Hand-over after the visit to the bedroom furniture shops

The group sells to people in older flats with narrow stairs. They want a freestanding three-bay wardrobe cabinet with a long mirror and a glazed showcase, in a traditional style: glossy red-brown wood look, darker trim, shaped top. They would take 150 a year at about 2,800 euros each, ex works.

What it holds:
- long coats with 1,300 mm of drop, and separately shirts with 850 mm, plus folded linen; 500 mm clear depth for hangers
- ornaments behind glass, small things in drawers, and an open spot to put down glasses or a phone
- 25 kg on any shelf or hanging rail, 10 kg in any drawer; shelves sag no more than 1 in 200

In use:
- the mirror shows at least 1,200 x 330 mm
- doors open to at least 80 degrees, with no more than 30 N at the handle
- drawers come out at least 330 mm, then stop
- clothes, showcase and cupboard lock with a key

Where it goes:
- within 2,250 mm of wall and 2,200 mm of height, and no more than 750 mm out from the wall with keys in the locks; the skirting boards are 15 mm thick
- nothing carried upstairs may exceed 2,300 x 900 x 700 mm or 70 kg, and the whole should stay under 200 kg
- heated rooms, 30 to 65% humidity

Safety: EN 14749. Someone will hang on an open door, so it must stand a forward pull of 500 N at 1,400 mm up, with every door open and loaded drawers out.

For whoever takes this on: we are a cabinet works with veneer presses, lathes, panel saws, a spray booth, a CNC router, spindle moulders, an edge bander and a bending press. Around us are glass merchants, upholsterers, metalworkers, platers, timber and board dealers and the usual fittings wholesalers.

**Design reasoning**

**What the stairs, the coats and the open doors ask for**

1. **Load cases.** Four matter.
   - The widest shelf under 250 N.
   - A hanging rail under 250 N.
   - A tall door of about 10 kg on its hinges.
   - The forward pull: 500 N x 1.4 m = 700 Nm.

**Getting 2 m of wardrobe up the stairs**

2. **Three glued cases, bolted side by side.** A single carcass would be about 2,016 mm wide and 613 mm deep, so it breaks the 900 mm limit. Loose panels with four shared uprights would pass, and would save 2 x 0.546 x 1.85 x 0.018 m³ x 450 kg/m³ = 16 kg. But the fitter would then have to square every opening on site, and inset doors with 3 mm gaps show any error. I keep six uprights and accept the weight. Side cases are 626 mm wide and the centre one 808 mm, all 1,850 mm high. Six M6 connectors hold each joint.

3. **A crown that lifts off.** It is a frame 2,036 x 623 x 150 mm, held by screws through five blocks. It ties the three cases together visually and brings the height to 2,000 mm.

4. **Trim that never meets before the uprights do.** Ordinary 18 mm plywood may be 17.06 mm thick. Two sheets at a joint then bring the cases 1.9 mm closer. Post and stile therefore stand 2.5 mm apart, and a half-round bead, fixed to the post only, covers the gap.

**Coats, linen and ornaments**

5. **Side bays.** Each is 560 mm wide, with a drawer below and a tall door above. The drawer deck is at 295 mm and the rail's centre at 1,740 mm, which leaves 1,432 mm under the left tube. On the right, two linen shelves leave 987 mm, or 923 mm with the upper one at its highest setting. The rail is 25 x 1.2 mm steel tube. With 250 N at mid-span, 250 x 560 / 4 / 510 mm³ = 69 MPa, well under the 235 MPa yield.

6. **Centre bay.** It has a cupboard, two small drawers, then the showcase. Flush glass doors would give deeper shelves but no open spot. Setting them back 120 mm makes a ledge 128 mm deep and still leaves shelves 401 mm deep.

7. **Shelves of 18 mm plywood.** The showcase shelf spans 770 mm. With E = 5 GPa, 5 x 250 x 770³ / (384 x 5,000 x 194,400) = 1.5 mm, against 3.9 mm allowed. The decks are of poplar but 524 mm deep: even with E = 3 GPa, the widest sags 5 x 250 x 772³ / (384 x 3,000 x 254,664) = 2.0 mm. Under lasting load, creep in a dry room multiplies sag by 1.8 (EN 1995-1-1). The shelf then reaches 2.8 mm. The deck alone would reach 3.5 mm, but the mahogany rail glued to its front adds 9,000 x 53 x 25³ / 12 = 621 Nm² to its own 764 Nm² of stiffness, which leaves 1.9 mm.

**Panels that keep 3 mm gaps**

8. **Veneered plywood for panels, mahogany for trim.** Solid boards 546 mm deep would move about 1%, or 5 mm, between 30 and 65% humidity, which is more than a door gap. Plywood hardly moves. The trim is narrow enough to be solid, and it hides the front edges of the uprights and decks. In ordinary plywood of 680 kg/m³ the wardrobe would weigh 239 kg, 39 too many. So all panels but the doors and shelves, 0.221 m³, are of poplar plywood of 450 kg/m³, which saves 0.221 x 230 = 51 kg. The shelves stay in the heavier sort, because poplar bends more.

9. **One-piece doors.** Framed and panelled doors need many joints, and the price doesn't carry them. Each door is one 18 mm board with an edge band. Grooves 2 mm wide and 1 mm deep draw the framing.

10. **Tongues and housings.** Decks have 9 mm tongues in housings 7 mm deep. Both are routed to size, so a sheet's true thickness doesn't alter the fit. The 6 mm backs are glued into grooves and screwed to the decks, and keep the cases square.

**Doors, glass and locks**

11. **Three hinges on a tall door.** The outer two are 1,224 mm apart, so the top one feels 100 N x 264 / 1,224 = 22 N. The hinges are cranked, so their screws bite the board's face and not its edge. Loose pins let the doors come off for transport.

12. **Magnets of 25 N.** At a tall door's handle that is 25 x 517.5 / 483.5 = 27 N; at the others it is 22 N.

13. **Glass in rear rebates.** The mirror has a safety film and the panes are toughened. Clips press the glass on foam tape, squeezed from 2 to 1.5 mm. The squeeze changes by 5 points for each 0.1 mm of glass or backing, so the mirror's backing is cut from gauged sheet.

14. **Locks.** The tall doors have lever locks, whose bolts move 10 mm and enter the post by 7 mm. Each centre pair has a cylinder lock on the right leaf; the left one is held by slide bolts, two on the glazed leaf and one on the cupboard's.

**Drawers**

15. **Three-quarter ball slides, 500 mm.** They travel 375 mm and stop by themselves. Full extension costs more, and moves the load further forward, for travel nobody asked for. Beech packers of 5, 9 and 23 mm bring the slides flush with the frame.

**Staying upright**

16. **Two wall brackets.** I estimate that in ordinary plywood the wardrobe's weight would resist 440 Nm with every door open and the loaded drawers out. The 51 kg saved would sit 0.31 m behind the plinth's front, so 440 - 51 x 9.81 x 0.31 = 285 Nm are left, and unanchored it would tip at about 200 N. Anchored, the remaining 415 Nm puts 415 / 1.88 = 221 N on the two brackets together. They reach over the 15 mm skirting. Their wall screws sit 30 mm up a leg 80 mm high. A leg of 45 mm could treble the pull at the screw (45 mm against 15 mm); this one multiplies it by 1.6 at most (80 mm against 50 mm).

**Making 150 a year without special tooling**

- Uprights, decks, doors and drawer parts: panel saw and CNC router. Housings run right through, because cutters leave round corners.
- Outer posts and beads: spindle moulder, one section along the length; the posts are then routed.
- Inner posts, stiles, muntin, rails, sill, head, jambs, plinths, mouldings: sawn from planed timber; rebates and notches routed where needed.
- Fascia, cap and valance: routed outlines with radii larger than the cutter.
- Finish: sprayed gloss lacquer, dark on the trim, with glue faces left bare.
- Bought: glass, hinges, slides, locks, handles, catches, clips, pins, sockets, connectors and screws. Hanging tube is sawn from stock and chromed.

**Order of assembly**

1. Glue the dividers between the centre decks, then decks, top and back between the sides. Screw the back while the glue is wet.
2. Add the showcase frame, plinth, stiles, rails, muntin, moulding and valance.
3. Glue up each side case, fit its hanging rail, and add its trim.
4. Bolt the cases together and fit the brackets.
5. Put in pins and shelves, the shelves on a slant past the posts.
6. Fit drawers, then doors, which are glazed and fitted out on the bench.
7. Screw on the crown and try every key.
8. For delivery, take off crown, doors, drawers and shelves and unbolt the cases. Level, bolt and anchor them in the room.

**Check against the brief**

| Target | Verdict |
|---|---|
| 2,250 wide, 2,200 high | Met: 2,036 and 2,000 mm |
| 750 mm from the wall | Met: 667 mm with hanging keys |
| Largest load 2,300 x 900 x 700 mm | Met: centre case 1,850 x 808 x 613, crown 2,036 x 623 x 150 |
| 70 kg a load | Met by estimate: centre case 35 kg of plywood + 8 kg of trim, about 43 kg |
| 200 kg in all | Not shown yet: 2 x 34 + 43 + about 77 for the rest = 188 kg by estimate, without stays; the rest has to be added up piece by piece, and the first wardrobe weighed |
| Drop 1,300 and 850 mm | Met: 1,432 and at least 923 mm |
| Clear depth 500 mm | Met: 551 mm, 524 at the posts |
| Open spot | Met: ledge 128 mm deep |
| Shelf sag 1 in 200 | Met by calculation: with creep, shelves 1 in 280, poplar decks with their rails 1 in 400 |
| Shelf or rail 25 kg, drawer 10 kg | Shelf boards and tube met by calculation; pins, sockets and drawers to be tested in the poplar uprights, the drawers on slides rated at 35 kg |
| Mirror 1,200 x 330 mm | Met: 1,368 at the arch's crest x 370 |
| Doors 80 degrees, 30 N | Met: 92 degrees at the showcase, about 147 or more elsewhere; 27 N at the magnets' rated pull |
| Drawers 330 mm, then stop | Met: 375 mm |
| Key locks | Met: both tall doors, showcase and cupboard |
| 500 N pull, EN 14749 | Missed: the tall and cupboard doors need stays; the pull is to be tested, anchored |
| 30 to 65% humidity | To be tested |
| 2,800 euros | Not costed; served by one-piece doors, three-quarter slides and stock fittings; materials, fittings and hours have to be priced before release |

Weak spots, and what they call for:
- The weight, largely the price of separate cases. Even in poplar plywood it is so near the limit that the first wardrobe must be weighed. Poplar also holds screws and pins less well, so the tests of pins, sockets, drawers, wall brackets and the showcase doors' hinges, whose screws reach through the jambs into the uprights, must be made on poplar panels.
- The doors have no stays. Forcing a tall door past its post multiplies the pull on the hinges about 24 times (464 mm against 19.6 mm). A cupboard door, on two hinges, fares no better: 16 times (323 mm against 20.6 mm). Each of these four doors needs a stay that stops it beyond 80 degrees but short of the post; its place, clear of the hangers, and its screws have to be worked out and tried under load.
- Safety against tipping depends on the fitter's wall screws. Each bracket must hold the whole pull alone, 700 / 1.88 = 372 N, which its leverage can raise to 372 x 1.6 = 595 N at the wall screw. The fitter's instructions ask for a screw and plug whose maker allows at least 600 N of pull in the wall at hand, or a 5 mm screw 40 mm deep in a timber stud. Where neither can be had, they forbid setting the wardrobe up.

The model that follows has no stays yet, and they hold up its release.

design.py (build123d, millimetres) builds the pieces and their assembly, and ends with product, the parts list, where each made piece names the folder of its shop programs. Its other words: bodies: what moves as one, the first standing still; joins: how the copies of a body hold; joints: a tree, each at 0 in the pose drawn; stops: copies that meet at the end of a range; loops: pins that close a linkage; followers: pushed along until they touch; order: each copy with the way it comes from, and how far; show: about six seconds of the product at work; carries: the load of its use; yearly: how many are made in a year; spec: the ratings, loads, sizes and flows of such a product. Part 1 of 2:

FILE: design.py
"""Three-bay wardrobe with a mirror door and a recessed showcase. The door faces lie at y = 0."""
from collections import namedtuple
from math import asin, atan2, cos, degrees, hypot, radians, sin, sqrt

from build123d import *


# The plywood is poplar in all but the doors and shelves, and is bought veneered on both faces.
# The sanded easing of wooden edges is left out

# Carcass: three glued cases, carried in one by one and bolted side by side under a lift-off crown
WIDTH, CENTRE_BAY = 2000, 754
DEPTH, REAR = 585, 569  # over the uprights, and to the inner face of the backs
PLY, BACK, BACK_GROOVE = 18, 6, 6.5  # the groove takes the thickest 6 mm sheet of EN 315
TONGUE, TONGUE_LONG, HOUSING, FIT = 9, 6, 7, 0.2  # routed to size, so that a sheet's thickness sets no fit
END_PLAY, PANEL_PLAY = 0.4, 1  # taken off sawn pieces and thin panels that go between two others
SEAM_PLAY = 2.5  # between the trim of two cases: two sheets of 17.06, the thinnest of EN 315, close it by 1.9
PLINTH, LOW_DECK, MID_DECK, LEDGE, TOP = 60, 295, 480, 645, 1850  # upper faces
GAP, EDGING = 3, 1  # round doors and drawer fronts, and the band on their edges

# Face frame and plinth
INNER_POST, POST_FLAT = 50, 5  # the flat lies beside the half-round nose
POST_BACK, POST_GROOVE, POST_LIP = 45, 6, 9
DOOR_STOP, STOP_CLEAR = 12, 4  # the lip that a door shuts against, and its distance from locks and catches
RAIL, RAIL_PROUD, MUNTIN, MUNTIN_RIB = 25, 8, 40, 26
TRIM = 8  # plinth and lower moulding stand so far beyond the posts
RECESS, SILL, SHOWCASE_TOP = 120, 15, 1750
VALANCE, VALANCE_STEP, VALANCE_STEP_DEEP = 12, 6, 4
SCALLOP = [(250, -40), (288, -60), (308, -47), (360, -69)]  # end of the flat, cusp, lobe, foot

# Crown
FASCIA, HUMP, HUMP_HALF, HUMP_CREST = 70, 80, 370, 0.3  # crest: the convex share of the hump
CAP, CAP_THICK, CAP_BEVEL = 22, 18, 16
REBATE = 12  # corners of the crown
BLOCK, BLOCK_LONG, BLOCK_PITCH = 30, 100, 800

HALF = WIDTH / 2
POST_X = CENTRE_BAY / 2
OUTER_POST = INNER_POST - POST_LIP
INNER_NOSE, OUTER_NOSE = INNER_POST / 2 - POST_FLAT, (OUTER_POST - POST_FLAT) / 2
WALL_X = POST_X + POST_LIP
SEAM_X, SPLIT_X = WALL_X + SEAM_PLAY, WALL_X + PLY  # where the cases meet: in plinth and moulding, and behind them
CENTRE_SIDE_X, PARTITION_X, END_X = SPLIT_X - PLY / 2, SPLIT_X + PLY / 2, HALF - PLY / 2
BAY_X, BAY = (PARTITION_X + END_X) / 2, END_X - PARTITION_X - PLY
UPRIGHT_Y, TRIM_Y, POST_TOP = POST_BACK - POST_GROOVE, -INNER_NOSE - TRIM, TOP - RAIL
SIDE_LEVELS, CENTRE_LEVELS = (PLINTH, LOW_DECK, TOP), (PLINTH, MID_DECK, LEDGE, TOP)
TONGUE_UP = (PLINTH, LOW_DECK, LEDGE)  # these decks have the tongue flush with their upper face, the others with the lower
SIDES = (-1, 1)

# Doors: x of the free and the hinged edge, y of the face, z of both ends, the framing and the rise of its arch,
# the handle's centres
Leaf = namedtuple("Leaf", "inner outer y bottom top stile rail arch clips hinges hinge_inset handle handle_at lock_at")
LONG_HANDLE, SHORT_HANDLE, HANDLE_DROP = 152, 96, 41  # the left handle of a pair sits lower
TALL = Leaf(POST_X + INNER_POST + GAP, HALF - OUTER_POST - GAP, 0, LOW_DECK + GAP, POST_TOP - GAP,
            78, 78, 38, 4, 3, 150, LONG_HANDLE, (474, 1187), (483, 1044))
GLAZED = Leaf(GAP / 2, POST_X - GAP, RECESS, LEDGE + SILL + GAP, SHOWCASE_TOP - GAP,
              68, 60, 23, 3, 2, 150, SHORT_HANDLE, (32, 1306), (24, 1207))
CUPBOARD = Leaf(GAP / 2, POST_X - GAP, 0, PLINTH + GAP, MID_DECK - RAIL - GAP,
                68, 68, 0, 0, 2, 80, SHORT_HANDLE, (32, 345), (24, 248))
LINE, LINE_DEEP, LOCK_RAIL = 2, 1, (852, 928)  # the fine grooves; z of the plain door's middle pair
CORNER = 3.5  # radius in the window corners
GLASS, GLASS_REBATE, BACKING = 4, 8, 3  # the rebate's depth counts from the door's back, where the clips sit
GLASS_PLAY, SETTING_BLOCK = 2, (50, 6)  # room round the glass, which is ground to within 1 and stands on two blocks
TAPE = 1.5  # foam on the rebate's floor, as the clips squeeze it from 2
CLIP_CRANK, CLIP_INSET, CLIP_BACK = 4, 120, 10

# Drawers: x of the middle, z of the lower edge, size of the front, its framing lines,
# and the packers that bring its inner and outer slide flush with the frame
Drawer = namedtuple("Drawer", "x bottom w h stile rail packers")
LARGE = Drawer((TALL.inner + TALL.outer) / 2, PLINTH + GAP, TALL.outer - TALL.inner, LOW_DECK - RAIL - PLINTH - 2 * GAP,
               TALL.stile, 57, (INNER_POST - POST_LIP - 2 * PLY, OUTER_POST - PLY))
SMALL = Drawer((POST_X + MUNTIN / 2) / 2, MID_DECK + GAP, POST_X - MUNTIN / 2 - 2 * GAP,
               LEDGE - RAIL - MID_DECK - 2 * GAP, GLAZED.stile, 32, (0, POST_LIP))
PULL_DROP = 14
SLIDE, SLIDE_HIGH, SLIDE_THICK, TRAVEL = 500, 35, 12.7, 375  # standard three-quarter extension ball slide
SLIDE_Y, PACKER = PLY + 2, 45
BOX_PLY, BOX_INSET, BOX_FLOOR, BOX_END = 15, 8, 18, SLIDE_Y + SLIDE

# Interior
SHOWCASE_SHELVES = [LEDGE + k * (POST_TOP - LEDGE) / 4 for k in (3, 2, 1)]
LINEN_SHELVES, SHELF_PLAY = (520, 740), 1
LINEN_SHELF_Y = POST_BACK + 2  # front edges: posts and jambs keep the shelves from sliding out
SHOWCASE_SHELF_Y = RECESS + LINEN_SHELF_Y
PIN, PIN_DEEP, PIN_INSET, PIN_PITCH, PIN_ROW = 5, 9, 60, 32, 5  # standard 5 mm shelf holes at 32 pitch
TUBE, TUBE_WALL, TUBE_AT = 25, 1.2, (290, 1740)
GRUB, GRUB_LONG, GRUB_AT = 4, 8, 9  # a set screw in each socket keeps the tube from turning

# Bought fittings
PLATE = 2  # thickness of their flanges
HANDLE_SCREW, HANDLE_SCREW_LONG, HANDLE_THREAD = 4, 30, 15  # M4
HINGE, HINGE_LEAF, HINGE_STRAP = 75, 2, 25  # cranked
KNUCKLE, KNUCKLE_LONG, HINGE_PIN = 6, 50, 3  # the dark knuckle stands in front of the gap; its pin draws out upward
CATCH, CATCH_DEEP, CATCH_X, STRIKE_INSET = 52, 20, 75, 10  # a magnet holds each door shut
LEVER_LOCK, SHOOT_WIDE = 76, 32  # height of a lever lock's plate, width of a slide bolt's
THROW, CYLINDER, CYLINDER_LONG, KEY_BIT = 10, 19, 22, 11  # 19 mm furniture lock cylinder
BOLT_RISE, BOLT_AXIS, MORTISE = 14, 6, (8, 26, 12)  # the lever lock's bolt above its key and behind the door
KEYHOLE, KEYHOLE_DROP = 8, 9  # through the door
SHOOT, SHOOT_X, SHOOT_AXIS, SHOOT_ROD = 12, -25, 6, 6  # slide bolts
LEVER_EYE, FLAT_EYE, EYE, RING, RING_WIRE = 50, 31, 6, 24, 1.2  # a key's eye ahead of the door
CONNECTOR, SLEEVE, SLEEVE_LONG, CONNECTOR_LONG, CONNECTOR_HEAD = 6, 8, 30, 20, 15  # M6 cabinet connectors
CONNECTOR_Y, CONNECTOR_Z = (200, 480), (380, 1080, 1680)
BRACKET, BRACKET_THICK, SKIRTING = (40, 80, 80), 3, 15  # against tipping; it reaches the wall over a skirting board

# Wood screws: diameter, length, thickness of what they hold, and their places on it
Fixing = namedtuple("Fixing", "d length through holes")
PILOT = {2: 1.4, 3: 2.1, 4: 2.8}
HINGE_FIX = Fixing(3, 16, HINGE_LEAF, [(0, -27), (0, 27)])
FRAME_FIX = Fixing(3, 25, HINGE_LEAF, [(0, -25), (0, 25), (18, 0)])  # two stand close to the knuckle
CATCH_FIX = Fixing(3, 16, 4, [(-20, 0), (20, 0)])
STRIKE_FIX = Fixing(3, 16, PLATE, [(0, 0)])
CLIP_FIX = Fixing(3, 16, 3, [(0, 0)])
PULL_FIX = Fixing(3, 16, PLATE, [(-38, 6), (38, 6)])
KEY_PLATE_FIX = Fixing(2, 10, PLATE, [(0, 14), (0, -20)])
LEVER_FIX = Fixing(3, 16, PLATE, [(x, y) for x in (-23, 23) for y in (-31, 31)])
LEVER_FIX_X = 19  # from the key toward the door's edge
CYLINDER_FIX = Fixing(3, 16, PLATE, [(x, y) for x in (-10, 10) for y in (-19, 19)])
SHOOT_FIX = Fixing(3, 16, PLATE, [(x, y) for x in (-11, 11) for y in (12, 58)])
SOCKET_FIX = Fixing(3, 16, PLATE, [(-20, 0), (20, 0)])
BACK_FIX = Fixing(3, 25, BACK, [(x, 0) for x in (-240, -80, 80, 240)])
HEADER_FIX = Fixing(4, 40, PLY, [(-300, 0), (300, 0)])
BLOCK_FIX = Fixing(4, 45, BLOCK, [(0, 0)])
BRACKET_FIX = Fixing(4, 16, BRACKET_THICK, [(-10, -50), (10, -50), (0, -70)])
WALL_FIX = Fixing(5, 50, BRACKET_THICK, [(0, 0)])  # the fitter picks this screw and its plug to suit the wall
BOX_FIX = Fixing(4, 12, PLATE, [(x, 0) for x in (37, 229, 421)])
SLIDE_FIX = {packer: Fixing(4, length, PLATE + packer, [(x, 0) for x in (69, 261, 453)])  # through the packer
             for packer, length in zip(SMALL.packers + LARGE.packers, (16, 25, 20, 40))}

CUT = Mode.SUBTRACT
ON = (Align.CENTER, Align.CENTER, Align.MIN)
X, Y, Z = Vector(1, 0, 0), Vector(0, 1, 0), Vector(0, 0, 1)


# Seats: where a fitting sits in the wardrobe, z out of the wood
def seat(x, y, z, normal, up=Z):
    return Plane((x, y, z), x_dir=up.cross(normal), z_dir=normal).location


def door_place(leaf, side):
    return Pos(side * (leaf.inner + leaf.outer) / 2, leaf.y, leaf.bottom)


def door_size(leaf):
    return leaf.outer - leaf.inner, leaf.top - leaf.bottom


def spread(first, last, count):
    return [first + k * (last - first) / (count - 1) for k in range(count)]


def hinge_places(leaf, side):
    return [Pos(side * (leaf.outer + GAP), leaf.y, z) * Rot(0, 180 * (side > 0), 0)
            for z in spread(leaf.bottom + leaf.hinge_inset, leaf.top - leaf.hinge_inset, leaf.hinges)]


FRAME_LEAF, DOOR_LEAF = seat(0, 8, 0, X), seat(GAP + 12, PLY, 0, Y)  # on a hinge


def hinge_seats(leaf, side, half):
    return [place * half for place in hinge_places(leaf, side)]


def handle_seat(leaf, side):
    x, z = leaf.handle_at
    return seat(side * x, leaf.y, z - HANDLE_DROP * (side < 0 and leaf != TALL), -Y)


def key_seat(leaf, side):
    return seat(side * leaf.lock_at[0], leaf.y, leaf.lock_at[1], -Y)


def lock_seat(leaf, side):
    return key_seat(leaf, side) * Pos(0, 0, -PLY) * Rot(0, 180, 0)


def shoot_seats(leaf):
    """The left door of a pair is bolted at its foot, the glazed one also at its head."""
    ends = {"bolt": (leaf.bottom, Z), "top bolt": (leaf.top, -Z)} if leaf == GLAZED else {"bolt": (leaf.bottom, Z)}
    return {name: seat(SHOOT_X, leaf.y + PLY, z, Y, up) for name, (z, up) in ends.items()}


def catch_seat(leaf, side):
    y = leaf.y + PLY + PLATE + CATCH_DEEP / 2
    if leaf == TALL:
        return seat(side * (leaf.inner - GAP), y, leaf.handle_at[1], side * X, -Y)
    return seat(side * CATCH_X, y, leaf.top + GAP, -Z, -Y)


def strike_seat(leaf, side):
    return catch_seat(leaf, side) * Pos(0, CATCH_DEEP / 2 + PLATE, GAP + STRIKE_INSET) * Rot(90, 0, 0)


def clip_seats(leaf, side):
    reach = door_size(leaf)[0] / 2 - leaf.stile + GLASS_REBATE + CLIP_BACK
    inset = leaf.rail + CLIP_INSET
    return [seat(door_place(leaf, side).position.X + s * reach, leaf.y + PLY, z, Y, -s * X)
            for s in SIDES for z in spread(leaf.bottom + inset, leaf.top - inset, leaf.clips)]


def setting_places(leaf):  # on the door, at the quarter points of the window's foot
    quarter = (door_size(leaf)[0] - 2 * leaf.stile) / 4
    return [Pos(s * quarter, glass_face(leaf) - TAPE, leaf.rail - GLASS_REBATE) for s in SIDES]


def slide_height(drawer):  # on the drawer, midway between two decks
    return (drawer.h + RAIL - PLY) / 2


def slide_seats(drawer, side):
    """Seat and packer of a drawer's left and right slide; a seat's x runs to the rear."""
    return [(seat(side * drawer.x + s * (drawer.w / 2 + GAP), SLIDE_Y, drawer.bottom + slide_height(drawer), -s * X, -s * Z),
             drawer.packers[s == side]) for s in SIDES]


def pull_seat(drawer):  # on the drawer
    return seat(0, 0, drawer.h / 2 - PULL_DROP, -Y)


def pin_seats(x, span, front, level):
    return [seat(x + s * span / 2, y, level - PLY - PIN / 2, -s * X) for s in SIDES for y in (front + PIN_INSET, REAR - PIN_INSET)]


def back_seats(x, levels):
    return [seat(x, REAR, z - PLY / 2, Y) for z in levels]


SHELVES = [("Showcase shelf", 0, 2 * WALL_X, SHOWCASE_SHELF_Y, z) for z in SHOWCASE_SHELVES] + \
          [("Linen shelf", BAY_X, BAY, LINEN_SHELF_Y, z) for z in LINEN_SHELVES]
SOCKET_SEATS = {side: [seat(side * BAY_X + s * BAY / 2, *TUBE_AT, -s * X) for s in SIDES] for side in SIDES}
GRUB_SEAT = seat(0, TUBE / 2 + GRUB_LONG, GRUB_AT, Y)  # on a socket
BOX_SEAT = Pos(0, 0, SLIDE_THICK) * Rot(180, 0, 0)  # on a slide
WALL_SEAT = seat(0, 0, 30, -Y)  # on a wall bracket, low on its leg to spare the wall screw
CONNECTOR_SEATS = {s: [seat(s * WALL_X, y, z, -s * X) for y in CONNECTOR_Y for z in CONNECTOR_Z] for s in SIDES}
BRACKET_SEATS = {s: Pos(s * BAY_X, DEPTH + SKIRTING, TOP) for s in SIDES}
HEADER_SEAT = Pos(0, RECESS + PLY / 2, TOP - PLY)
FRONT_BLOCKS = [Pos(k * BLOCK_PITCH, PLY - INNER_NOSE + BLOCK / 2, TOP) for k in (-1, 0, 1)]
SIDE_BLOCKS = [Pos(s * (HALF - PLY - BLOCK / 2), DEPTH - BLOCK_LONG, TOP) * Rot(0, 0, 90) for s in SIDES]


# Features that many pieces share
def block(x, y, z, mode=Mode.ADD):
    """A box between pairs of coordinates; a single number is a size about zero."""
    spans = [s if isinstance(s, tuple) else (-s / 2, s / 2) for s in (x, y, z)]
    with Locations(tuple((a + b) / 2 for a, b in spans)):
        Box(*(abs(b - a) for a, b in spans), mode=mode)


def housed(middle, size):
    return middle - (size + FIT) / 2, middle + (size + FIT) / 2


def holes(places, d, depth, origin=Pos()):
    if places:
        with Locations(*[origin.inverse() * place for place in places]):
            Hole(d / 2, depth)


def pilots(seats, fix, origin=Pos()):
    holes([s * Pos(hole) for s in seats for hole in fix.holes], PILOT[fix.d], fix.length - fix.through + 1, origin)


def countersinks(fix, seats=(Pos(),), origin=Pos()):
    with Locations(*[origin.inverse() * s * Pos(*hole, fix.through) for s in seats for hole in fix.holes]):
        CounterSinkHole(fix.d / 2 + 0.25, fix.d, fix.through + 1, counter_sink_angle=90)


def board(x, y, z):
    with BuildPart() as p:
        block(x, y, z)
    return p.part


def handed(part, side):
    return part if side > 0 else part.mirror(Plane.YZ)


# Carcass
def slide_pilots(x):
    """Holes for the slides that the upright or divider at x carries."""
    for drawer in (LARGE, SMALL):
        for at, packer in slide_seats(drawer, -1) + slide_seats(drawer, 1):
            wall = at * Pos(0, 0, -packer)
            if abs(wall.position.X - x) < PLY / 2 + 1:
                pilots([wall], SLIDE_FIX[packer], Pos(x, 0))


def make_upright(x):
    def here(seats):
        return [s for s in seats if abs(s.position.X - x) < PLY + 1]

    side, origin = (1 if x > 0 else -1), Pos(x, 0)
    face = side if abs(x) == PARTITION_X else -side
    housing = (face * (PLY / 2 - HOUSING), face * PLY)
    with BuildPart() as p:
        block(PLY, (UPRIGHT_Y, DEPTH), (0, TOP))
        block(housing, (REAR, REAR + BACK_GROOVE), (0, TOP), CUT)
        for z in CENTRE_LEVELS if abs(x) == CENTRE_SIDE_X else SIDE_LEVELS:
            block(housing, (0, DEPTH), housed(z - TONGUE / 2 if z in TONGUE_UP else z - PLY + TONGUE / 2, TONGUE), CUT)
        slide_pilots(x)
        pilots(here(SOCKET_SEATS[side]), SOCKET_FIX, origin)
        pilots(here(hinge_seats(GLAZED, side, FRAME_LEAF)), FRAME_FIX, origin)
        pins = here([s for shelf in SHELVES for s in pin_seats(*shelf[1:])])
        holes([s * Pos(0, (k - PIN_ROW // 2) * PIN_PITCH) for s in pins for k in range(PIN_ROW)], PIN, PIN_DEEP, origin)
        holes(CONNECTOR_SEATS[side], SLEEVE + 0.5, 2 * PLY, origin)
    return p.part


def make_deck(span):
    with BuildPart() as p:
        block(span, (POST_BACK, REAR), PLY)
        block(span + 2 * TONGUE_LONG, (POST_BACK, REAR), (-PLY / 2, TONGUE - PLY / 2))
        pilots([seat(0, REAR, 0, Y)], BACK_FIX)
    return p.part


def make_centre_deck():
    with BuildPart() as p:
        add(make_deck(2 * WALL_X))
        for s in SIDES:
            block(housed(s * (MUNTIN - TONGUE) / 2, TONGUE), (0, DEPTH), (PLY / 2 - HOUSING, PLY), CUT)
    return p.part


DIVIDER_PLACE = Pos((MUNTIN - PLY) / 2, 0, (MID_DECK + LEDGE - PLY) / 2)


def make_divider():
    """The right-hand one; the left is the same, upside down."""
    between = LEDGE - PLY - MID_DECK
    with BuildPart() as p:
        block(PLY, (POST_BACK, REAR), between - 2 * PANEL_PLAY)
        block((PLY / 2 - TONGUE, PLY / 2), (POST_BACK, REAR), between + 2 * HOUSING - END_PLAY)
        pilots([slide_seats(SMALL, 1)[0][0]], SLIDE_FIX[0], DIVIDER_PLACE)
    return p.part


def make_top(side):
    origin = Pos(side * BAY_X, 0, TOP - PLY / 2)
    with BuildPart() as p:
        add(make_deck(BAY if side else 2 * WALL_X))
        if side:
            pilots([SIDE_BLOCKS[side > 0]], BLOCK_FIX, origin)
            pilots([BRACKET_SEATS[side]], BRACKET_FIX, origin)
        else:
            countersinks(HEADER_FIX, [HEADER_SEAT], origin)
    return p.part


def make_back(span, levels):
    with BuildPart() as p:
        block(span + 2 * TONGUE_LONG, (0, BACK), (PLINTH - PLY, TOP))
        countersinks(BACK_FIX, back_seats(0, levels), Pos(0, REAR))
    return p.part


def make_shelf(span, front):
    return board(span - 2 * SHELF_PLAY, (front + EDGING, REAR - SHELF_PLAY), (-PLY, 0))


def make_shelf_edging(span, front):
    return board(span - 2 * SHELF_PLAY, (front, front + EDGING), (-PLY, 0))


def make_hanging_rail():
    with BuildPart() as p:
        with BuildSketch(Plane.YZ):
            Circle(TUBE / 2)
            Circle(TUBE / 2 - TUBE_WALL, mode=CUT)
        extrude(amount=BAY / 2 - PLATE - 1, both=True)
    return p.part


# Face frame; a post stands about the axis of its nose. An inner post is a side case's post and the centre case's stile,
# with a half-round bead on the post that covers their joint
OUTER_POST_X, INNER_POST_X = HALF - OUTER_NOSE, POST_X + INNER_POST / 2
POST_SPLIT = SPLIT_X - INNER_POST_X
STILE_EDGE = POST_SPLIT - PANEL_PLAY
BEAD_CLEAR_X = INNER_POST_X - INNER_NOSE - SEAM_PLAY  # what stands proud of the stiles ends here


def rail_housings(face, levels):
    for z in levels:
        block((face, 2 * face), (-POST_BACK, POST_BACK), housed(z - RAIL / 2, RAIL), CUT)


def make_outer_post(side):
    with BuildPart() as p:
        with BuildSketch(Plane.XY.offset(PLINTH)):
            Circle(OUTER_NOSE)
            with Locations((-POST_FLAT / 2, POST_BACK / 2)):
                Rectangle(OUTER_POST, POST_BACK)
        extrude(amount=POST_TOP - PLINTH)
        block((OUTER_NOSE - PLY, OUTER_NOSE), (UPRIGHT_Y, POST_BACK), (0, TOP), CUT)
        rail_housings(-OUTER_NOSE, [LOW_DECK])
        pilots(hinge_seats(TALL, 1, FRAME_LEAF), FRAME_FIX, Pos(OUTER_POST_X, 0))
    return handed(p.part, side)

def make_inner_post(side):
    face = INNER_POST / 2
    with BuildPart() as p:
        block((STILE_EDGE + SEAM_PLAY, face), (0, POST_BACK), (PLINTH, POST_TOP))
        block((face, face + DOOR_STOP), (PLY, POST_BACK), (LOW_DECK, POST_TOP))
        for z, size in ((TALL.lock_at[1], LEVER_LOCK), (TALL.handle_at[1], CATCH)):
            block((face, 2 * face), (0, POST_BACK), (z - size / 2 - STOP_CLEAR, z + size / 2 + STOP_CLEAR), CUT)
        block((POST_SPLIT, POST_SPLIT + PLY), (UPRIGHT_Y, POST_BACK), (0, TOP), CUT)
        rail_housings(INNER_NOSE, [LOW_DECK])
        with BuildSketch(Plane.YZ.offset(face)):
            with Locations((PLY + BOLT_AXIS, TALL.lock_at[1] + BOLT_RISE)):
                SlotOverall(MORTISE[1], MORTISE[0], rotation=90)
        extrude(amount=-MORTISE[2], mode=CUT)
        pilots([catch_seat(TALL, 1)], CATCH_FIX, Pos(INNER_POST_X, 0))
    return handed(p.part, side)


def make_post_bead():
    with BuildPart() as p:
        with BuildSketch(Plane.XY.offset(PLINTH + PANEL_PLAY / 2)):
            Circle(INNER_NOSE)
            split(bisect_by=Plane.XZ)
        extrude(amount=POST_TOP - PLINTH - PANEL_PLAY)
    return p.part

def make_stile(side):
    with BuildPart() as p:
        block((-INNER_POST / 2, STILE_EDGE), (0, POST_BACK), (PLINTH, POST_TOP))
        block((POST_SPLIT - PLY, POST_SPLIT), (UPRIGHT_Y, POST_BACK), (0, TOP), CUT)
        rail_housings(-INNER_NOSE, [MID_DECK, LEDGE])
        pilots(hinge_seats(CUPBOARD, 1, FRAME_LEAF), FRAME_FIX, Pos(INNER_POST_X, 0))
    return handed(p.part, side)


def make_rail(opening):
    return board(opening + 2 * POST_FLAT - END_PLAY, (-RAIL_PROUD, POST_BACK), (-RAIL, 0))


def make_centre_rail():
    """Its ends fill the stiles' housings, and are notched in front to clear the beads."""
    with BuildPart() as p:
        add(make_rail(CENTRE_BAY))
        for s in SIDES:
            block((s * BEAD_CLEAR_X, s * SPLIT_X), (-RAIL_PROUD, PANEL_PLAY), (-RAIL, 0), CUT)
    return p.part


def make_cupboard_rail():
    with BuildPart() as p:
        add(make_centre_rail())
        block(MUNTIN_RIB + FIT, 2 * POST_BACK, (-POST_FLAT, 0), CUT)
        pilots([catch_seat(CUPBOARD, s) for s in SIDES], CATCH_FIX, Pos(0, 0, MID_DECK))
    return p.part


def make_ledge_rail():
    with BuildPart() as p:
        add(make_centre_rail())
        block(MUNTIN_RIB + FIT, 2 * POST_BACK, (-RAIL, POST_FLAT - RAIL), CUT)
    return p.part


def make_muntin():
    between = LEDGE - RAIL - MID_DECK - END_PLAY
    with BuildPart() as p:
        block(MUNTIN, (0, POST_BACK), between)
        block(MUNTIN_RIB, (-RAIL_PROUD, POST_BACK), between + 2 * POST_FLAT)
    return p.part


def scallop(end):
    flat, cusp, lobe, foot = map(Vector, SCALLOP)
    with BuildLine() as edge:
        Line((0, flat.Y), flat)
        TangentArc(flat, cusp, tangent=X)
        TangentArc(lobe, cusp, tangent=-X)
        TangentArc(lobe, (lobe + foot) / 2, tangent=X)
        TangentArc(foot, (lobe + foot) / 2, tangent=-X)
        Line(foot, (end, foot.Y))
        mirror(about=Plane.YZ)
    return edge.wire()


def valance_outline(over=0):
    end, foot = BEAD_CLEAR_X + over, SCALLOP[-1][1]
    with BuildSketch() as s:
        with BuildLine():
            add(scallop(end))
            Polyline((end, foot), (end, over), (-end, over), (-end, foot))
        make_face()
    return s.sketch


def make_valance():
    with BuildPart() as p:
        with BuildSketch(Plane.XZ):
            add(valance_outline())
        extrude(amount=VALANCE - VALANCE_STEP_DEEP, dir=-Y)
        with BuildSketch(Plane.XZ):
            add(valance_outline(VALANCE_STEP))
            offset(amount=-VALANCE_STEP)
        extrude(amount=VALANCE, dir=-Y)
    return p.part


def shoot_hole(bolt, origin):
    holes([bolt * Pos(0, -GAP, SHOOT_AXIS) * Rot(-90, 0, 0)], SHOOT_ROD + 2, SHOOT - GAP + 1, origin)


def showcase_rail(z, gap):
    """Sill or head, with a lip between the jambs for the doors to shut against, left out at the gap."""
    block(2 * WALL_X - END_PLAY, (0, POST_BACK), (0, SILL))
    for s, x in zip(SIDES, gap):
        block((x + s * STOP_CLEAR, s * (POST_X - PANEL_PLAY)), (PLY, POST_BACK), z)


def make_sill():
    with BuildPart() as p:
        showcase_rail((SILL, SILL + DOOR_STOP), [SHOOT_X + s * SHOOT_WIDE / 2 for s in SIDES])
        shoot_hole(shoot_seats(GLAZED)["bolt"], Pos(0, RECESS, LEDGE))
    return p.part


def make_head():
    origin = Pos(0, RECESS, SHOWCASE_TOP)
    with BuildPart() as p:
        showcase_rail((-DOOR_STOP, 0), [s * (CATCH_X + CATCH / 2) for s in SIDES])
        shoot_hole(shoot_seats(GLAZED)["top bolt"], origin)
        pilots([catch_seat(GLAZED, s) for s in SIDES], CATCH_FIX, origin)
    return p.part


JAMB_PLACES = [Pos(s * (POST_X + POST_LIP / 2), RECESS, (LEDGE + SILL + SHOWCASE_TOP) / 2) for s in SIDES]


def make_jamb():
    with BuildPart() as p:
        block(POST_LIP, (0, POST_BACK), SHOWCASE_TOP - LEDGE - SILL - PANEL_PLAY)
        holes([s * Pos(hole) for s in hinge_seats(GLAZED, 1, FRAME_LEAF) for hole in FRAME_FIX.holes],
              FRAME_FIX.d + 0.5, POST_LIP, JAMB_PLACES[1])
    return p.part


def make_header():
    with BuildPart() as p:
        block(2 * WALL_X - END_PLAY, PLY, (SHOWCASE_TOP + SILL - TOP + PLY, 0))
        pilots([Pos()], HEADER_FIX)
    return p.part


# Plinth and crown
def centre_trim(z):
    block(2 * WALL_X - FIT, (TRIM_Y, POST_BACK), z)


def side_trim(z):
    """A right-hand length; it laps the centre case, and is rebated for its own uprights."""
    block((SEAM_X, HALF + TRIM), (TRIM_Y, POST_BACK), z)
    block((0, SPLIT_X + PANEL_PLAY), (0, POST_BACK), z, CUT)
    for x in ((0, SPLIT_X + PLY), (HALF - PLY, HALF + TRIM)):
        block(x, (UPRIGHT_Y, POST_BACK), z, CUT)


def make_centre_plinth():
    with BuildPart() as p:
        centre_trim((0, PLINTH))
        shoot_hole(shoot_seats(CUPBOARD)["bolt"], Pos())
    return p.part


def make_side_plinth():
    with BuildPart() as p:
        side_trim(PLINTH)
    return p.part


def make_return(height):
    return board(TRIM, (UPRIGHT_Y, DEPTH), (0, height))


def make_moulding():
    with BuildPart() as p:
        centre_trim((-RAIL, 0))
        pilots([FRONT_BLOCKS[1]], BLOCK_FIX, Pos(0, 0, TOP))
    return p.part


def make_side_moulding(side):
    with BuildPart() as p:
        side_trim((-RAIL, 0))
        pilots([FRONT_BLOCKS[2]], BLOCK_FIX, Pos(0, 0, TOP))
    return handed(p.part, side)


def hump(end, drop=0):
    """The crown's upper line, or the line parallel to it so much lower."""
    slope = 2 * atan2(HUMP, HUMP_HALF)
    x = HUMP_HALF * HUMP_CREST - drop * sin(slope)
    z = FASCIA + HUMP * (1 - HUMP_CREST) - drop * cos(slope)
    with BuildLine() as line:
        ThreePointArc((-x, z), (0, FASCIA + HUMP - drop), (x, z))
        for s in SIDES:
            TangentArc((s * HUMP_HALF, FASCIA - drop), (s * x, z), tangent=-s * X)
            Line((s * HUMP_HALF, FASCIA - drop), (s * end, FASCIA - drop))
    return line.wire()


def fascia_outline():
    with BuildSketch() as s:
        with BuildLine():
            add(hump(HALF))
            Polyline((HALF, FASCIA), (HALF, 0), (-HALF, 0), (-HALF, FASCIA))
        make_face()
    return s.sketch


def make_fascia():
    with BuildPart() as p:
        with BuildSketch(Plane.XZ):
            add(fascia_outline())
        extrude(amount=PLY, dir=Y)
        for s in SIDES:
            block((s * (HALF - PLY), s * HALF), (PLY - REBATE, PLY), (0, FASCIA), CUT)
    return p.part


def make_fascia_return():
    return board(PLY, (PLY - REBATE - INNER_NOSE, DEPTH), (0, FASCIA))


CAP_SECTION = [(0, 0), (CAP_THICK - CAP_BEVEL, 0), (CAP_THICK, CAP_BEVEL), (CAP_THICK, CAP), (0, CAP)]
CAP_RETURN = DEPTH + INNER_NOSE


def make_cap():
    end, foot = HALF + CAP_THICK, FASCIA - CAP
    with BuildPart() as p:
        with BuildSketch(Plane.XZ):
            with BuildLine():
                add([hump(end), hump(end, CAP)])
                for s in SIDES:
                    Line((s * end, foot), (s * end, FASCIA))
            make_face()
        extrude(amount=CAP_THICK, dir=-Y)
        front = p.faces().sort_by(Axis.Y)[0]
        chamfer([e for e in front.edges() if not front.is_inside(e @ 0.5 - Z)], CAP_BEVEL)  # the lower edge
        with BuildSketch(Plane.XZ):  # the ends flare like the face
            Polygon((end - CAP_BEVEL, foot), (end, foot), (end, foot + CAP_BEVEL), align=None)
            mirror(about=Plane.YZ)
        extrude(amount=CAP_THICK, both=True, mode=CUT)
    return p.part


def make_cap_return():
    with BuildPart() as p:
        with BuildSketch(Plane.XZ):
            Polygon(*CAP_SECTION, align=None)
        extrude(amount=CAP_RETURN / 2, both=True)
    return p.part


def make_crown_block():
    with BuildPart() as p:
        block(BLOCK_LONG, BLOCK, (0, BLOCK))
        countersinks(BLOCK_FIX)
    return p.part


# Doors and drawer fronts stand about the middle of their lower front edge
def arch(leaf, grow=0, corner=CORNER):
    w, h = door_size(leaf)
    half = w / 2 - leaf.stile
    radius = (half ** 2 + leaf.arch ** 2) / (2 * leaf.arch) + grow
    half, foot, crest = half + grow, leaf.rail - grow, h - leaf.rail + grow
    spring = crest - radius + sqrt(radius ** 2 - half ** 2)
    with BuildSketch() as s:
        with BuildLine():
            Polyline((-half, spring), (-half, foot), (half, foot), (half, spring))
            ThreePointArc((half, spring), (0, crest), (-half, spring))
        make_face()
        if corner:
            fillet(s.vertices(), corner)
    return s.sketch


def cross_lines(leaf):
    """Heights of the level grooves of an unglazed door."""
    if leaf == TALL:
        return [leaf.rail] + [z - leaf.bottom for z in LOCK_RAIL]
    return [leaf.rail, door_size(leaf)[1] - leaf.rail]


def grooved_panel(w, h, stile, levels):
    with BuildPart() as p:
        block(w - 2 * EDGING, (0, PLY), (EDGING, h - EDGING))
        with BuildSketch(Plane.XZ):
            with Locations(*[(s * (w / 2 - stile), h / 2) for s in SIDES]):
                Rectangle(LINE, h)
            for z in levels:
                with Locations((0, z)):
                    Rectangle(w - 2 * stile, LINE)
        extrude(amount=LINE_DEEP, dir=Y, mode=CUT)
    return p.part


def make_edging(w, h):
    with BuildPart() as p:
        block(w, (0, PLY), (0, h))
        block(w - 2 * EDGING, (0, PLY), (EDGING, h - EDGING), CUT)
    return p.part


def glass_face(leaf):
    """How far the glass lies behind the door's face."""
    return PLY - CLIP_CRANK - GLASS - BACKING * (leaf == TALL)


def has_glass(leaf, side):
    return leaf == GLAZED or (leaf == TALL and side < 0)


def make_door(leaf, side):
    origin = door_place(leaf, side)
    with BuildPart() as p:
        add(grooved_panel(*door_size(leaf), leaf.stile, [] if has_glass(leaf, side) else cross_lines(leaf)))
        if has_glass(leaf, side):
            with BuildSketch(Plane.XZ):
                add(arch(leaf))
            extrude(amount=PLY, dir=Y, mode=CUT)
            with BuildSketch(Plane.XZ.offset(TAPE - glass_face(leaf))):
                add(arch(leaf, GLASS_REBATE))
            extrude(amount=PLY, dir=Y, mode=CUT)
            pilots(clip_seats(leaf, side), CLIP_FIX, origin)
        elif leaf.arch:
            with BuildSketch(Plane.XZ):
                add(arch(leaf, LINE / 2, 0))
                add(arch(leaf, -LINE / 2, 0), mode=CUT)
            extrude(amount=LINE_DEEP, dir=Y, mode=CUT)
        holes([handle_seat(leaf, side) * Pos(0, s * leaf.handle / 2) for s in SIDES], HANDLE_SCREW + 0.5, PLY, origin)
        pilots(hinge_seats(leaf, side, DOOR_LEAF), HINGE_FIX, origin)
        pilots([strike_seat(leaf, side)], STRIKE_FIX, origin)
        if leaf == TALL:
            with BuildSketch(origin.inverse() * key_seat(leaf, side)):
                with Locations((0, -KEYHOLE_DROP / 2)):
                    SlotCenterToCenter(KEYHOLE_DROP, KEYHOLE, rotation=90)
            extrude(amount=PLY, dir=Y, mode=CUT)
            pilots([key_seat(leaf, side)], KEY_PLATE_FIX, origin)
            pilots([lock_seat(leaf, side) * Pos(side * LEVER_FIX_X, 0)], LEVER_FIX, origin)
        elif side > 0:
            holes([key_seat(leaf, side)], CYLINDER + 0.5, PLY, origin)
            pilots([lock_seat(leaf, side)], CYLINDER_FIX, origin)
        else:
            pilots(shoot_seats(leaf).values(), SHOOT_FIX, origin)
    return p.part


def make_pane(leaf, thickness):
    """Glass or backing."""
    with BuildPart() as p:
        with BuildSketch(Plane.XZ):
            add(arch(leaf, GLASS_REBATE - GLASS_PLAY))
        extrude(amount=thickness, dir=Y)
    return p.part


def make_glazing_tape(leaf):
    with BuildPart() as p:
        with BuildSketch(Plane.XZ):
            add(arch(leaf, GLASS_REBATE - GLASS_PLAY))
            add(arch(leaf), mode=CUT)
        extrude(amount=TAPE, dir=-Y)
    return p.part


def make_setting_block():
    return board(SETTING_BLOCK[0], (0, SETTING_BLOCK[1]), (0, GLASS_PLAY))


# Drawers
FLOOR_GROOVE = (BOX_FLOOR, BOX_FLOOR + BACK_GROOVE)


def box_width(drawer):
    return drawer.w + 2 * GAP - 2 * SLIDE_THICK


def make_drawer_front(drawer):
    groove = (PLY - HOUSING, PLY)
    with BuildPart() as p:
        add(grooved_panel(drawer.w, drawer.h, drawer.stile, [drawer.rail, drawer.h - drawer.rail]))
        for s in SIDES:
            block(housed(s * (box_width(drawer) - TONGUE) / 2, TONGUE), groove, (0, drawer.h), CUT)
        block(box_width(drawer) - TONGUE, groove, FLOOR_GROOVE, CUT)
        pilots([pull_seat(drawer)], PULL_FIX)
    return p.part


def make_drawer_side(drawer, side):
    """x = 0 is its outer face."""
    inside = (-side * TONGUE, -side * BOX_PLY)
    with BuildPart() as p:
        block((0, -side * BOX_PLY), (PLY - TONGUE_LONG, BOX_END), (BOX_INSET, drawer.h - BOX_INSET))
        for y in ((0, PLY), (BOX_END - BOX_PLY, BOX_END)):
            block(inside, y, (0, drawer.h), CUT)
        block(inside, (0, BOX_END), FLOOR_GROOVE, CUT)
        pilots([seat(0, SLIDE_Y, slide_height(drawer), side * X, side * Z)], BOX_FIX)
    return p.part


def make_drawer_back(drawer):
    return board(box_width(drawer) - 2 * TONGUE, (BOX_END - BOX_PLY, BOX_END), (BOX_FLOOR + BACK, drawer.h - BOX_INSET))


def make_drawer_bottom(drawer):
    return board(box_width(drawer) - 2 * TONGUE - PANEL_PLAY, (PLY - TONGUE_LONG, BOX_END), (0, BACK))


def make_packer(thickness):
    with BuildPart() as p:
        block((POST_BACK + PANEL_PLAY - SLIDE_Y, SLIDE), PACKER, (-thickness, 0))
        holes([Pos(hole) for hole in SLIDE_FIX[thickness].holes], SLIDE_FIX[thickness].d + 0.5, thickness)
    return p.part


# Bought parts, modelled simply
PIVOT = (GAP / 2, -KNUCKLE / 2)
RACE, BALL = 11.5, 4  # half the distance between a slide's rows of balls


def ball_rows(d, mode):
    with Locations(*[seat(0, s * RACE, SLIDE_THICK / 2, X) for s in SIDES]):
        Cylinder(d / 2, SLIDE, align=ON, mode=mode)


def make_slide_channel():
    """Each row of balls is drawn as a rib; the detent and the latch that ends the travel are left out"""
    with BuildPart() as p:
        block((0, SLIDE), SLIDE_HIGH, (0, SLIDE_THICK - PLATE))
        block((0, SLIDE), 2 * RACE + 1, (PLATE, SLIDE_THICK), CUT)
        ball_rows(BALL, Mode.ADD)
        block((SLIDE - PLATE, SLIDE), 2 * RACE, (0, SLIDE_THICK - PLATE))  # rear stop
        countersinks(SLIDE_FIX[0])
    return p.part


def make_slide_runner():
    with BuildPart() as p:
        block((0, SLIDE - PLATE), 2 * RACE - 1, (PLATE + 1, SLIDE_THICK))
        block((0, SLIDE), 2 * (RACE - BALL), (0, SLIDE_THICK - PLATE), CUT)
        ball_rows(BALL + 0.1, CUT)
        countersinks(BOX_FIX, [BOX_SEAT])
    return p.part


def make_hinge_frame_leaf():
    with BuildPart() as p:
        block((0, HINGE_LEAF), (0, PLY + 14), HINGE)
        block((0, HINGE_LEAF), (PIVOT[1], 0), KNUCKLE_LONG)
        with Locations(PIVOT):
            Cylinder(KNUCKLE / 2, KNUCKLE_LONG)
            Hole(HINGE_PIN / 2 + 0.05)
        block(2 * KNUCKLE, (-KNUCKLE, PLY + 3), HINGE_STRAP + FIT, CUT)
        countersinks(FRAME_FIX, [FRAME_LEAF])
    return p.part


def make_hinge_door_leaf():
    with BuildPart() as p:
        block((GAP - HINGE_LEAF, GAP), (PIVOT[1], PLY + HINGE_LEAF), HINGE_STRAP)
        block((GAP, GAP + 20), (PLY, PLY + HINGE_LEAF), HINGE)
        with Locations(PIVOT):
            Cylinder(KNUCKLE / 2, HINGE_STRAP)
            Hole(HINGE_PIN / 2 + 0.05)
        countersinks(HINGE_FIX, [DOOR_LEAF])
    return p.part


def make_hinge_pin():
    with BuildPart() as p:
        Cylinder(HINGE_PIN / 2, KNUCKLE_LONG)
        with Locations((0, 0, KNUCKLE_LONG / 2)):
            Cylinder(HINGE_PIN / 2 + 1, PLATE, align=ON)
    return p.part


def make_connector(d, length, bore=0):
    with BuildPart() as p:
        Cylinder(CONNECTOR_HEAD / 2, PLATE, align=ON)
        with Locations((0, 0, -length)):
            Cylinder(d / 2, length, align=ON)
            if bore:
                Cylinder(bore / 2, CONNECTOR_LONG, align=ON, mode=CUT)
    return p.part


def make_wall_bracket():
    with BuildPart() as p:
        block(BRACKET[0], (-BRACKET[1], 0), (0, BRACKET_THICK))
        block(BRACKET[0], (-BRACKET_THICK, 0), (0, BRACKET[2]))
        countersinks(BRACKET_FIX)
        countersinks(WALL_FIX, [WALL_SEAT])
    return p.part


def make_catch():
    with BuildPart() as p:
        Box(CATCH, CATCH_DEEP, CATCH_FIX.through, align=ON)
        Box(28, CATCH_DEEP, 20, align=ON)
        countersinks(CATCH_FIX)
    return p.part


def make_strike():
    with BuildPart() as p:
        Cylinder(8, PLATE, align=ON)
        countersinks(STRIKE_FIX)
    return p.part


def make_glass_clip():
    with BuildPart() as p:
        block(12, (-6, CLIP_BACK + 7), (0, CLIP_FIX.through))
        block(12, (CLIP_BACK + 1, CLIP_BACK + 7), (-CLIP_CRANK, 0))
        countersinks(CLIP_FIX)
    return p.part


def make_handle(centres):
    with BuildPart() as p:
        with GridLocations(0, centres, 1, 2):
            Box(20, 8, 25, align=ON)
        fillet(p.edges().filter_by(Axis.X).group_by(Axis.Z)[-1], 2)
        block(18, centres, (17, 23))
        holes([Pos(0, s * centres / 2) for s in SIDES], HANDLE_SCREW, HANDLE_THREAD)
    return p.part

def make_cup_pull():
    rim, cup = (45, 40), (32, 25)
    with BuildPart() as p:
        with BuildSketch():
            Ellipse(*rim)
            Circle(cup[0] - 1.5, mode=CUT)
            split(bisect_by=Plane.XZ, keep=Keep.BOTTOM)
        extrude(amount=PLATE)
        with BuildSketch(Plane.XZ):
            Ellipse(*cup)
            Ellipse(cup[0] - 1.5, cup[1] - 1.5, mode=CUT)
            Rectangle(*cup, align=Align.MIN, mode=Mode.INTERSECT)
        revolve(axis=Axis.Z, revolution_arc=180)
        with Locations(*[((rim[0] - 3) * cos(radians(a)), (rim[1] - 3) * sin(radians(a)), PLATE) for a in range(26, 155, 8)]):
            Cone(2, 0.8, 1.5, align=ON)  # beaded rim
        countersinks(PULL_FIX)
    return p.part


def keyhole(depth):
    Cylinder(2.6, 2 * depth, mode=CUT)
    block(3, (0, -KEY_BIT - 1), 2 * depth, CUT)


def make_keyhole_plate():
    with BuildPart() as p:
        block(17, (-26, 20), (0, PLATE))
        for y in (18.5, -24.5):
            with Locations((0, y)):
                Box(20, 3, PLATE + 1, align=ON)
        keyhole(PLATE)
        countersinks(KEY_PLATE_FIX)
    return p.part


BACKSET, STUMP_X = TALL.lock_at[0] - TALL.inner, 30

def make_lever_lock(side):
    """A stump in the bolt's slot ends its throw. The lever and its spring are left out"""
    with BuildPart() as p:
        block((-15, BACKSET - 1), LEVER_LOCK, (0, PLATE))
        block((-15, BACKSET - 1), 50, (0, 12))
        block((-13, BACKSET), housed(BOLT_RISE, 14), housed(BOLT_AXIS, 6), CUT)
        with Locations((0, 0, BOLT_AXIS)):
            Cylinder(KEY_BIT + 1, 8, mode=CUT)
            Hole(2.6)
        keyhole(PLATE)
        with Locations((STUMP_X, BOLT_RISE)):
            Cylinder(2, 12, align=ON)  # stump
        countersinks(LEVER_FIX, [Pos(LEVER_FIX_X, 0)])
    return handed(p.part, side)


def make_lever_bolt(side):
    with BuildPart() as p:
        with BuildSketch(Plane.XY.offset(BOLT_AXIS - 3)):
            with Locations((-12.5, BOLT_RISE)):
                Rectangle(BACKSET + 12.5, 14, align=(Align.MIN, Align.CENTER))
            with Locations((-THROW / 2, BOLT_RISE - 7)):
                Rectangle(7.2, 10, mode=CUT)  # notch for the key's bit
            with Locations((STUMP_X - THROW / 2, BOLT_RISE)):
                SlotCenterToCenter(THROW, 4.1, mode=CUT)
        extrude(amount=6)
    return handed(p.part, side)


def key_bow(d, eye, thickness):
    with Locations(seat(0, 0, eye + EYE + 1 - d / 2, X)):
        Cylinder(d / 2, thickness)
    holes([seat(0, 0, eye, X)], EYE, thickness)


def make_lever_key():
    with BuildPart() as p:
        with Locations((0, 0, -PLY - 12)):
            Cylinder(2.5, 58, align=ON)
        block(2.4, (0, -KEY_BIT), (-PLY - 9.5, -PLY - 2.5))
        key_bow(33, LEVER_EYE, 2.4)
    return p.part


def make_cylinder_lock():
    with BuildPart() as p:
        block((-16, 21), 50, (0, PLATE))
        block((-16, 21), 26, (0, 8))
        with Locations((0, 0, -CYLINDER_LONG)):
            Cylinder(CYLINDER / 2, CYLINDER_LONG, align=ON)
        block((-11, 21), 18 + FIT, (PLATE, 6.2), CUT)
        holes([Pos(0, 0, -CYLINDER_LONG)], 12.1, CYLINDER_LONG)
        holes([Pos(0, 0, PLATE)], 16.2, PLATE + 0.1)
        countersinks(CYLINDER_FIX)
    return p.part


def make_cylinder_plug():
    with BuildPart() as p:
        with Locations((0, 0, -CYLINDER_LONG)):
            Cylinder(6, CYLINDER_LONG, align=ON)
        Cylinder(8, PLATE, align=ON)
        with Locations((-THROW / 2, 0)):
            Cylinder(1.5, 6, align=ON)
        block(2, 7, (-CYLINDER_LONG, -2), CUT)
    return p.part


def make_cylinder_bolt():
    with BuildPart() as p:
        with BuildSketch(Plane.XY.offset(PLATE + 0.1)):
            with Locations((-11, 0)):
                Rectangle(11 + GLAZED.lock_at[0] - GLAZED.inner, 18, align=(Align.MIN, Align.CENTER))
            with Locations((-THROW / 2, 3)):
                SlotCenterToCenter(6, 3.1, rotation=90, mode=CUT)  # its end stops the plug
        extrude(amount=4)
    return p.part


def make_rosette():
    with BuildPart() as p:
        Cylinder(13, CYLINDER_LONG - PLY, align=ON)
        chamfer(p.edges().sort_by(Axis.Z)[-1], 2)
        Hole(CYLINDER / 2)
    return p.part


def make_flat_key():
    with BuildPart() as p:
        block(2, 7, (2 - PLY, 18))
        key_bow(22, FLAT_EYE, 2)
    return p.part


def make_key_ring():
    with BuildPart() as p:
        Torus(RING / 2, RING_WIRE / 2)
    return p.part


def make_slide_bolt():
    with BuildPart() as p:
        block(SHOOT_WIDE, (0, 70), (0, PLATE))
        block(10, (0, 70), (0, SHOOT_AXIS + 5))
        holes([seat(0, 0, SHOOT_AXIS, Y)], SHOOT_ROD + FIT, 70)
        block(4 + FIT, (43 - SHOOT, 47), (SHOOT_AXIS, 20), CUT)
        countersinks(SHOOT_FIX)
    return p.part


def make_slide_bolt_rod():
    with BuildPart() as p:
        with Locations(seat(0, 0, SHOOT_AXIS, Y)):
            Cylinder(SHOOT_ROD / 2, 65, align=ON)
        with Locations((0, 45, SHOOT_AXIS)):
            Cylinder(2, 13, align=ON)
    return p.part


def make_rail_socket():
    with BuildPart() as p:
        Cylinder(26, PLATE, align=ON)
        Cylinder(TUBE / 2 + 2.5, 2 * GRUB_AT, align=ON)
        block(10, (0, TUBE / 2 + GRUB_LONG), (0, 2 * GRUB_AT))
        holes([Pos(0, FIT / 2, 2 * GRUB_AT)], TUBE + FIT, 2 * GRUB_AT - PLATE)
        holes([GRUB_SEAT], GRUB, GRUB_LONG + 1)
        countersinks(SOCKET_FIX)
    return p.part


def make_set_screw():
    with BuildPart() as p:
        with Locations((0, 0, -GRUB_LONG)):
            Cylinder(GRUB / 2, GRUB_LONG, align=ON)
    return p.part


def make_shelf_pin():
    with BuildPart() as p:
        with Locations((0, 0, 1 - PIN_DEEP)):
            Cylinder(PIN / 2 + 0.05, PIN_DEEP - 1, align=ON)  # over its knurl
        block(10, (PIN / 2 - 2, PIN / 2), (0, 14))
    return p.part


def make_wood_screw(d, length):
    with BuildPart() as p:
        with BuildSketch(Plane.XZ):
            Polygon((0, 0), (0, -length), (0.04 * d, -length), (d / 2, 1.2 * d - length), (d / 2, -d / 2), (d, 0), align=None)
        revolve(axis=Axis.Z)
    return p.part


def make_handle_screw():
    with BuildPart() as p:
        Cylinder(4, 3.1, align=ON)
        chamfer(p.edges().sort_by(Axis.Z)[-1], 1.55)
        with Locations((0, 0, -HANDLE_SCREW_LONG)):
            Cylinder(HANDLE_SCREW / 2, HANDLE_SCREW_LONG, align=ON)
    return p.part


# Putting it together: each call places a copy and notes its body, its joins and its way in
places, bodies, joins, order = {}, {"carcass": []}, [], []
joints, stops, loops, followers = [], [], [], []
FRONT, BEHIND, ABOVE = -Y * 700, Y * 700, Z * 200
HANDS = {-1: "Left", 1: "Right"}


def place(piece, at, body="carcass"):
    places.setdefault(piece, []).append(at)
    name = f"{piece}-{len(places[piece])}"
    bodies.setdefault(body, []).append(name)
    return name


def put(piece, at, *path, glued=(), body="carcass", steps=order):
    name = place(piece, at, body)
    steps.append({"put": [name], "path": path} if steps else {"put": [name]})
    joins.extend([name, other, "glue"] for other in glued)
    return name


def screw(fix, at, *way_out, body="carcass", steps=order):
    names = [place(f"Screw {fix.d}x{fix.length}", at * Pos(*hole, fix.through), body) for hole in fix.holes]
    steps.append({"put": names, "path": [Plane(at).z_dir * (fix.length + 25), *way_out]})


def fit(piece, at, fix, *way_out, glued=(), **where):
    name = put(piece, at, Plane(at).z_dir * 45, *way_out, glued=glued, **where)
    screw(fix, at, *way_out, **where)
    return name


def put_group(name, parts, *path, steps=order):
    steps.extend([{"group": name, "steps": parts}, {"put": ["@" + name], "path": path}])


def joint(name, kind, on, at, axis, span=(), ends=(), **more):
    joints.append({"name": name, "type": kind, "on": on, "moves": name, "at": at, "axis": axis, **more})
    if span:
        joints[-1]["range"] = span
    stops.extend({"joint": name, "at": value, "between": pair} for value, pair in zip(span, ends))


ACROSS, FLIP = X * 50, Rot(0, 180, 0)


def deck_place(x, z):
    return Pos(x, 0, z - PLY / 2) * (FLIP if z in TONGUE_UP else Pos())


# The centre case; its back is screwed on, and squares it, while the glue is wet
centre_decks = [put("Centre deck", deck_place(0, MID_DECK))]
dividers = {s: put("Divider", Pos(s * DIVIDER_PLACE.position.X, 0, DIVIDER_PLACE.position.Z) * (FLIP if s < 0 else Pos()), ABOVE,
                   glued=centre_decks) for s in SIDES}
centre_decks.append(put("Centre deck", deck_place(0, LEDGE), ABOVE, glued=dividers.values()))
walls = {-1: put("Left centre side", Pos(-CENTRE_SIDE_X, 0), -ACROSS, glued=centre_decks)}
bottom, top = (put(piece, deck_place(0, z), ACROSS, glued=[walls[-1]]) for piece, z in (("Centre bottom", PLINTH), ("Top", TOP)))
back = put("Centre back", Pos(0, REAR), ACROSS, glued=[walls[-1]])
walls[1] = put("Right centre side", Pos(CENTRE_SIDE_X, 0), ACROSS, glued=[bottom, *centre_decks, top, back])
for at in back_seats(0, CENTRE_LEVELS):
    screw(BACK_FIX, at)
header = put("Header", HEADER_SEAT, FRONT, glued=[top])
screw(HEADER_FIX, HEADER_SEAT)
put("Head", Pos(0, RECESS, SHOWCASE_TOP), FRONT, glued=[header])
sill = put("Sill", Pos(0, RECESS, LEDGE), FRONT, glued=[centre_decks[1]])
for s, at in zip(SIDES, JAMB_PLACES):
    put("Jamb", at, FRONT, glued=[walls[s]])
put("Centre plinth", Pos(), FRONT, glued=[bottom, *walls.values()])
stiles = {s: put(f"{HANDS[s]} stile", Pos(s * INNER_POST_X, 0), FRONT, glued=[walls[s]]) for s in SIDES}
rails = [put(piece, Pos(0, 0, z), FRONT, glued=[deck, *stiles.values()])
         for piece, z, deck in zip(("Cupboard rail", "Ledge rail"), (MID_DECK, LEDGE), centre_decks)]
put("Muntin", Pos(0, 0, (MID_DECK + LEDGE - RAIL) / 2), FRONT, glued=[*dividers.values(), *rails])
moulding = put("Moulding", Pos(0, 0, TOP), FRONT, glued=[top, *stiles.values()])
put("Valance", Pos(0, 0, POST_TOP), FRONT, glued=[moulding, *stiles.values()])

# The side cases are glued up in the same way, pushed against the centre case and bolted to it
ends, partitions, outer_posts, inner_posts, beads = {}, {}, {}, {}, {}
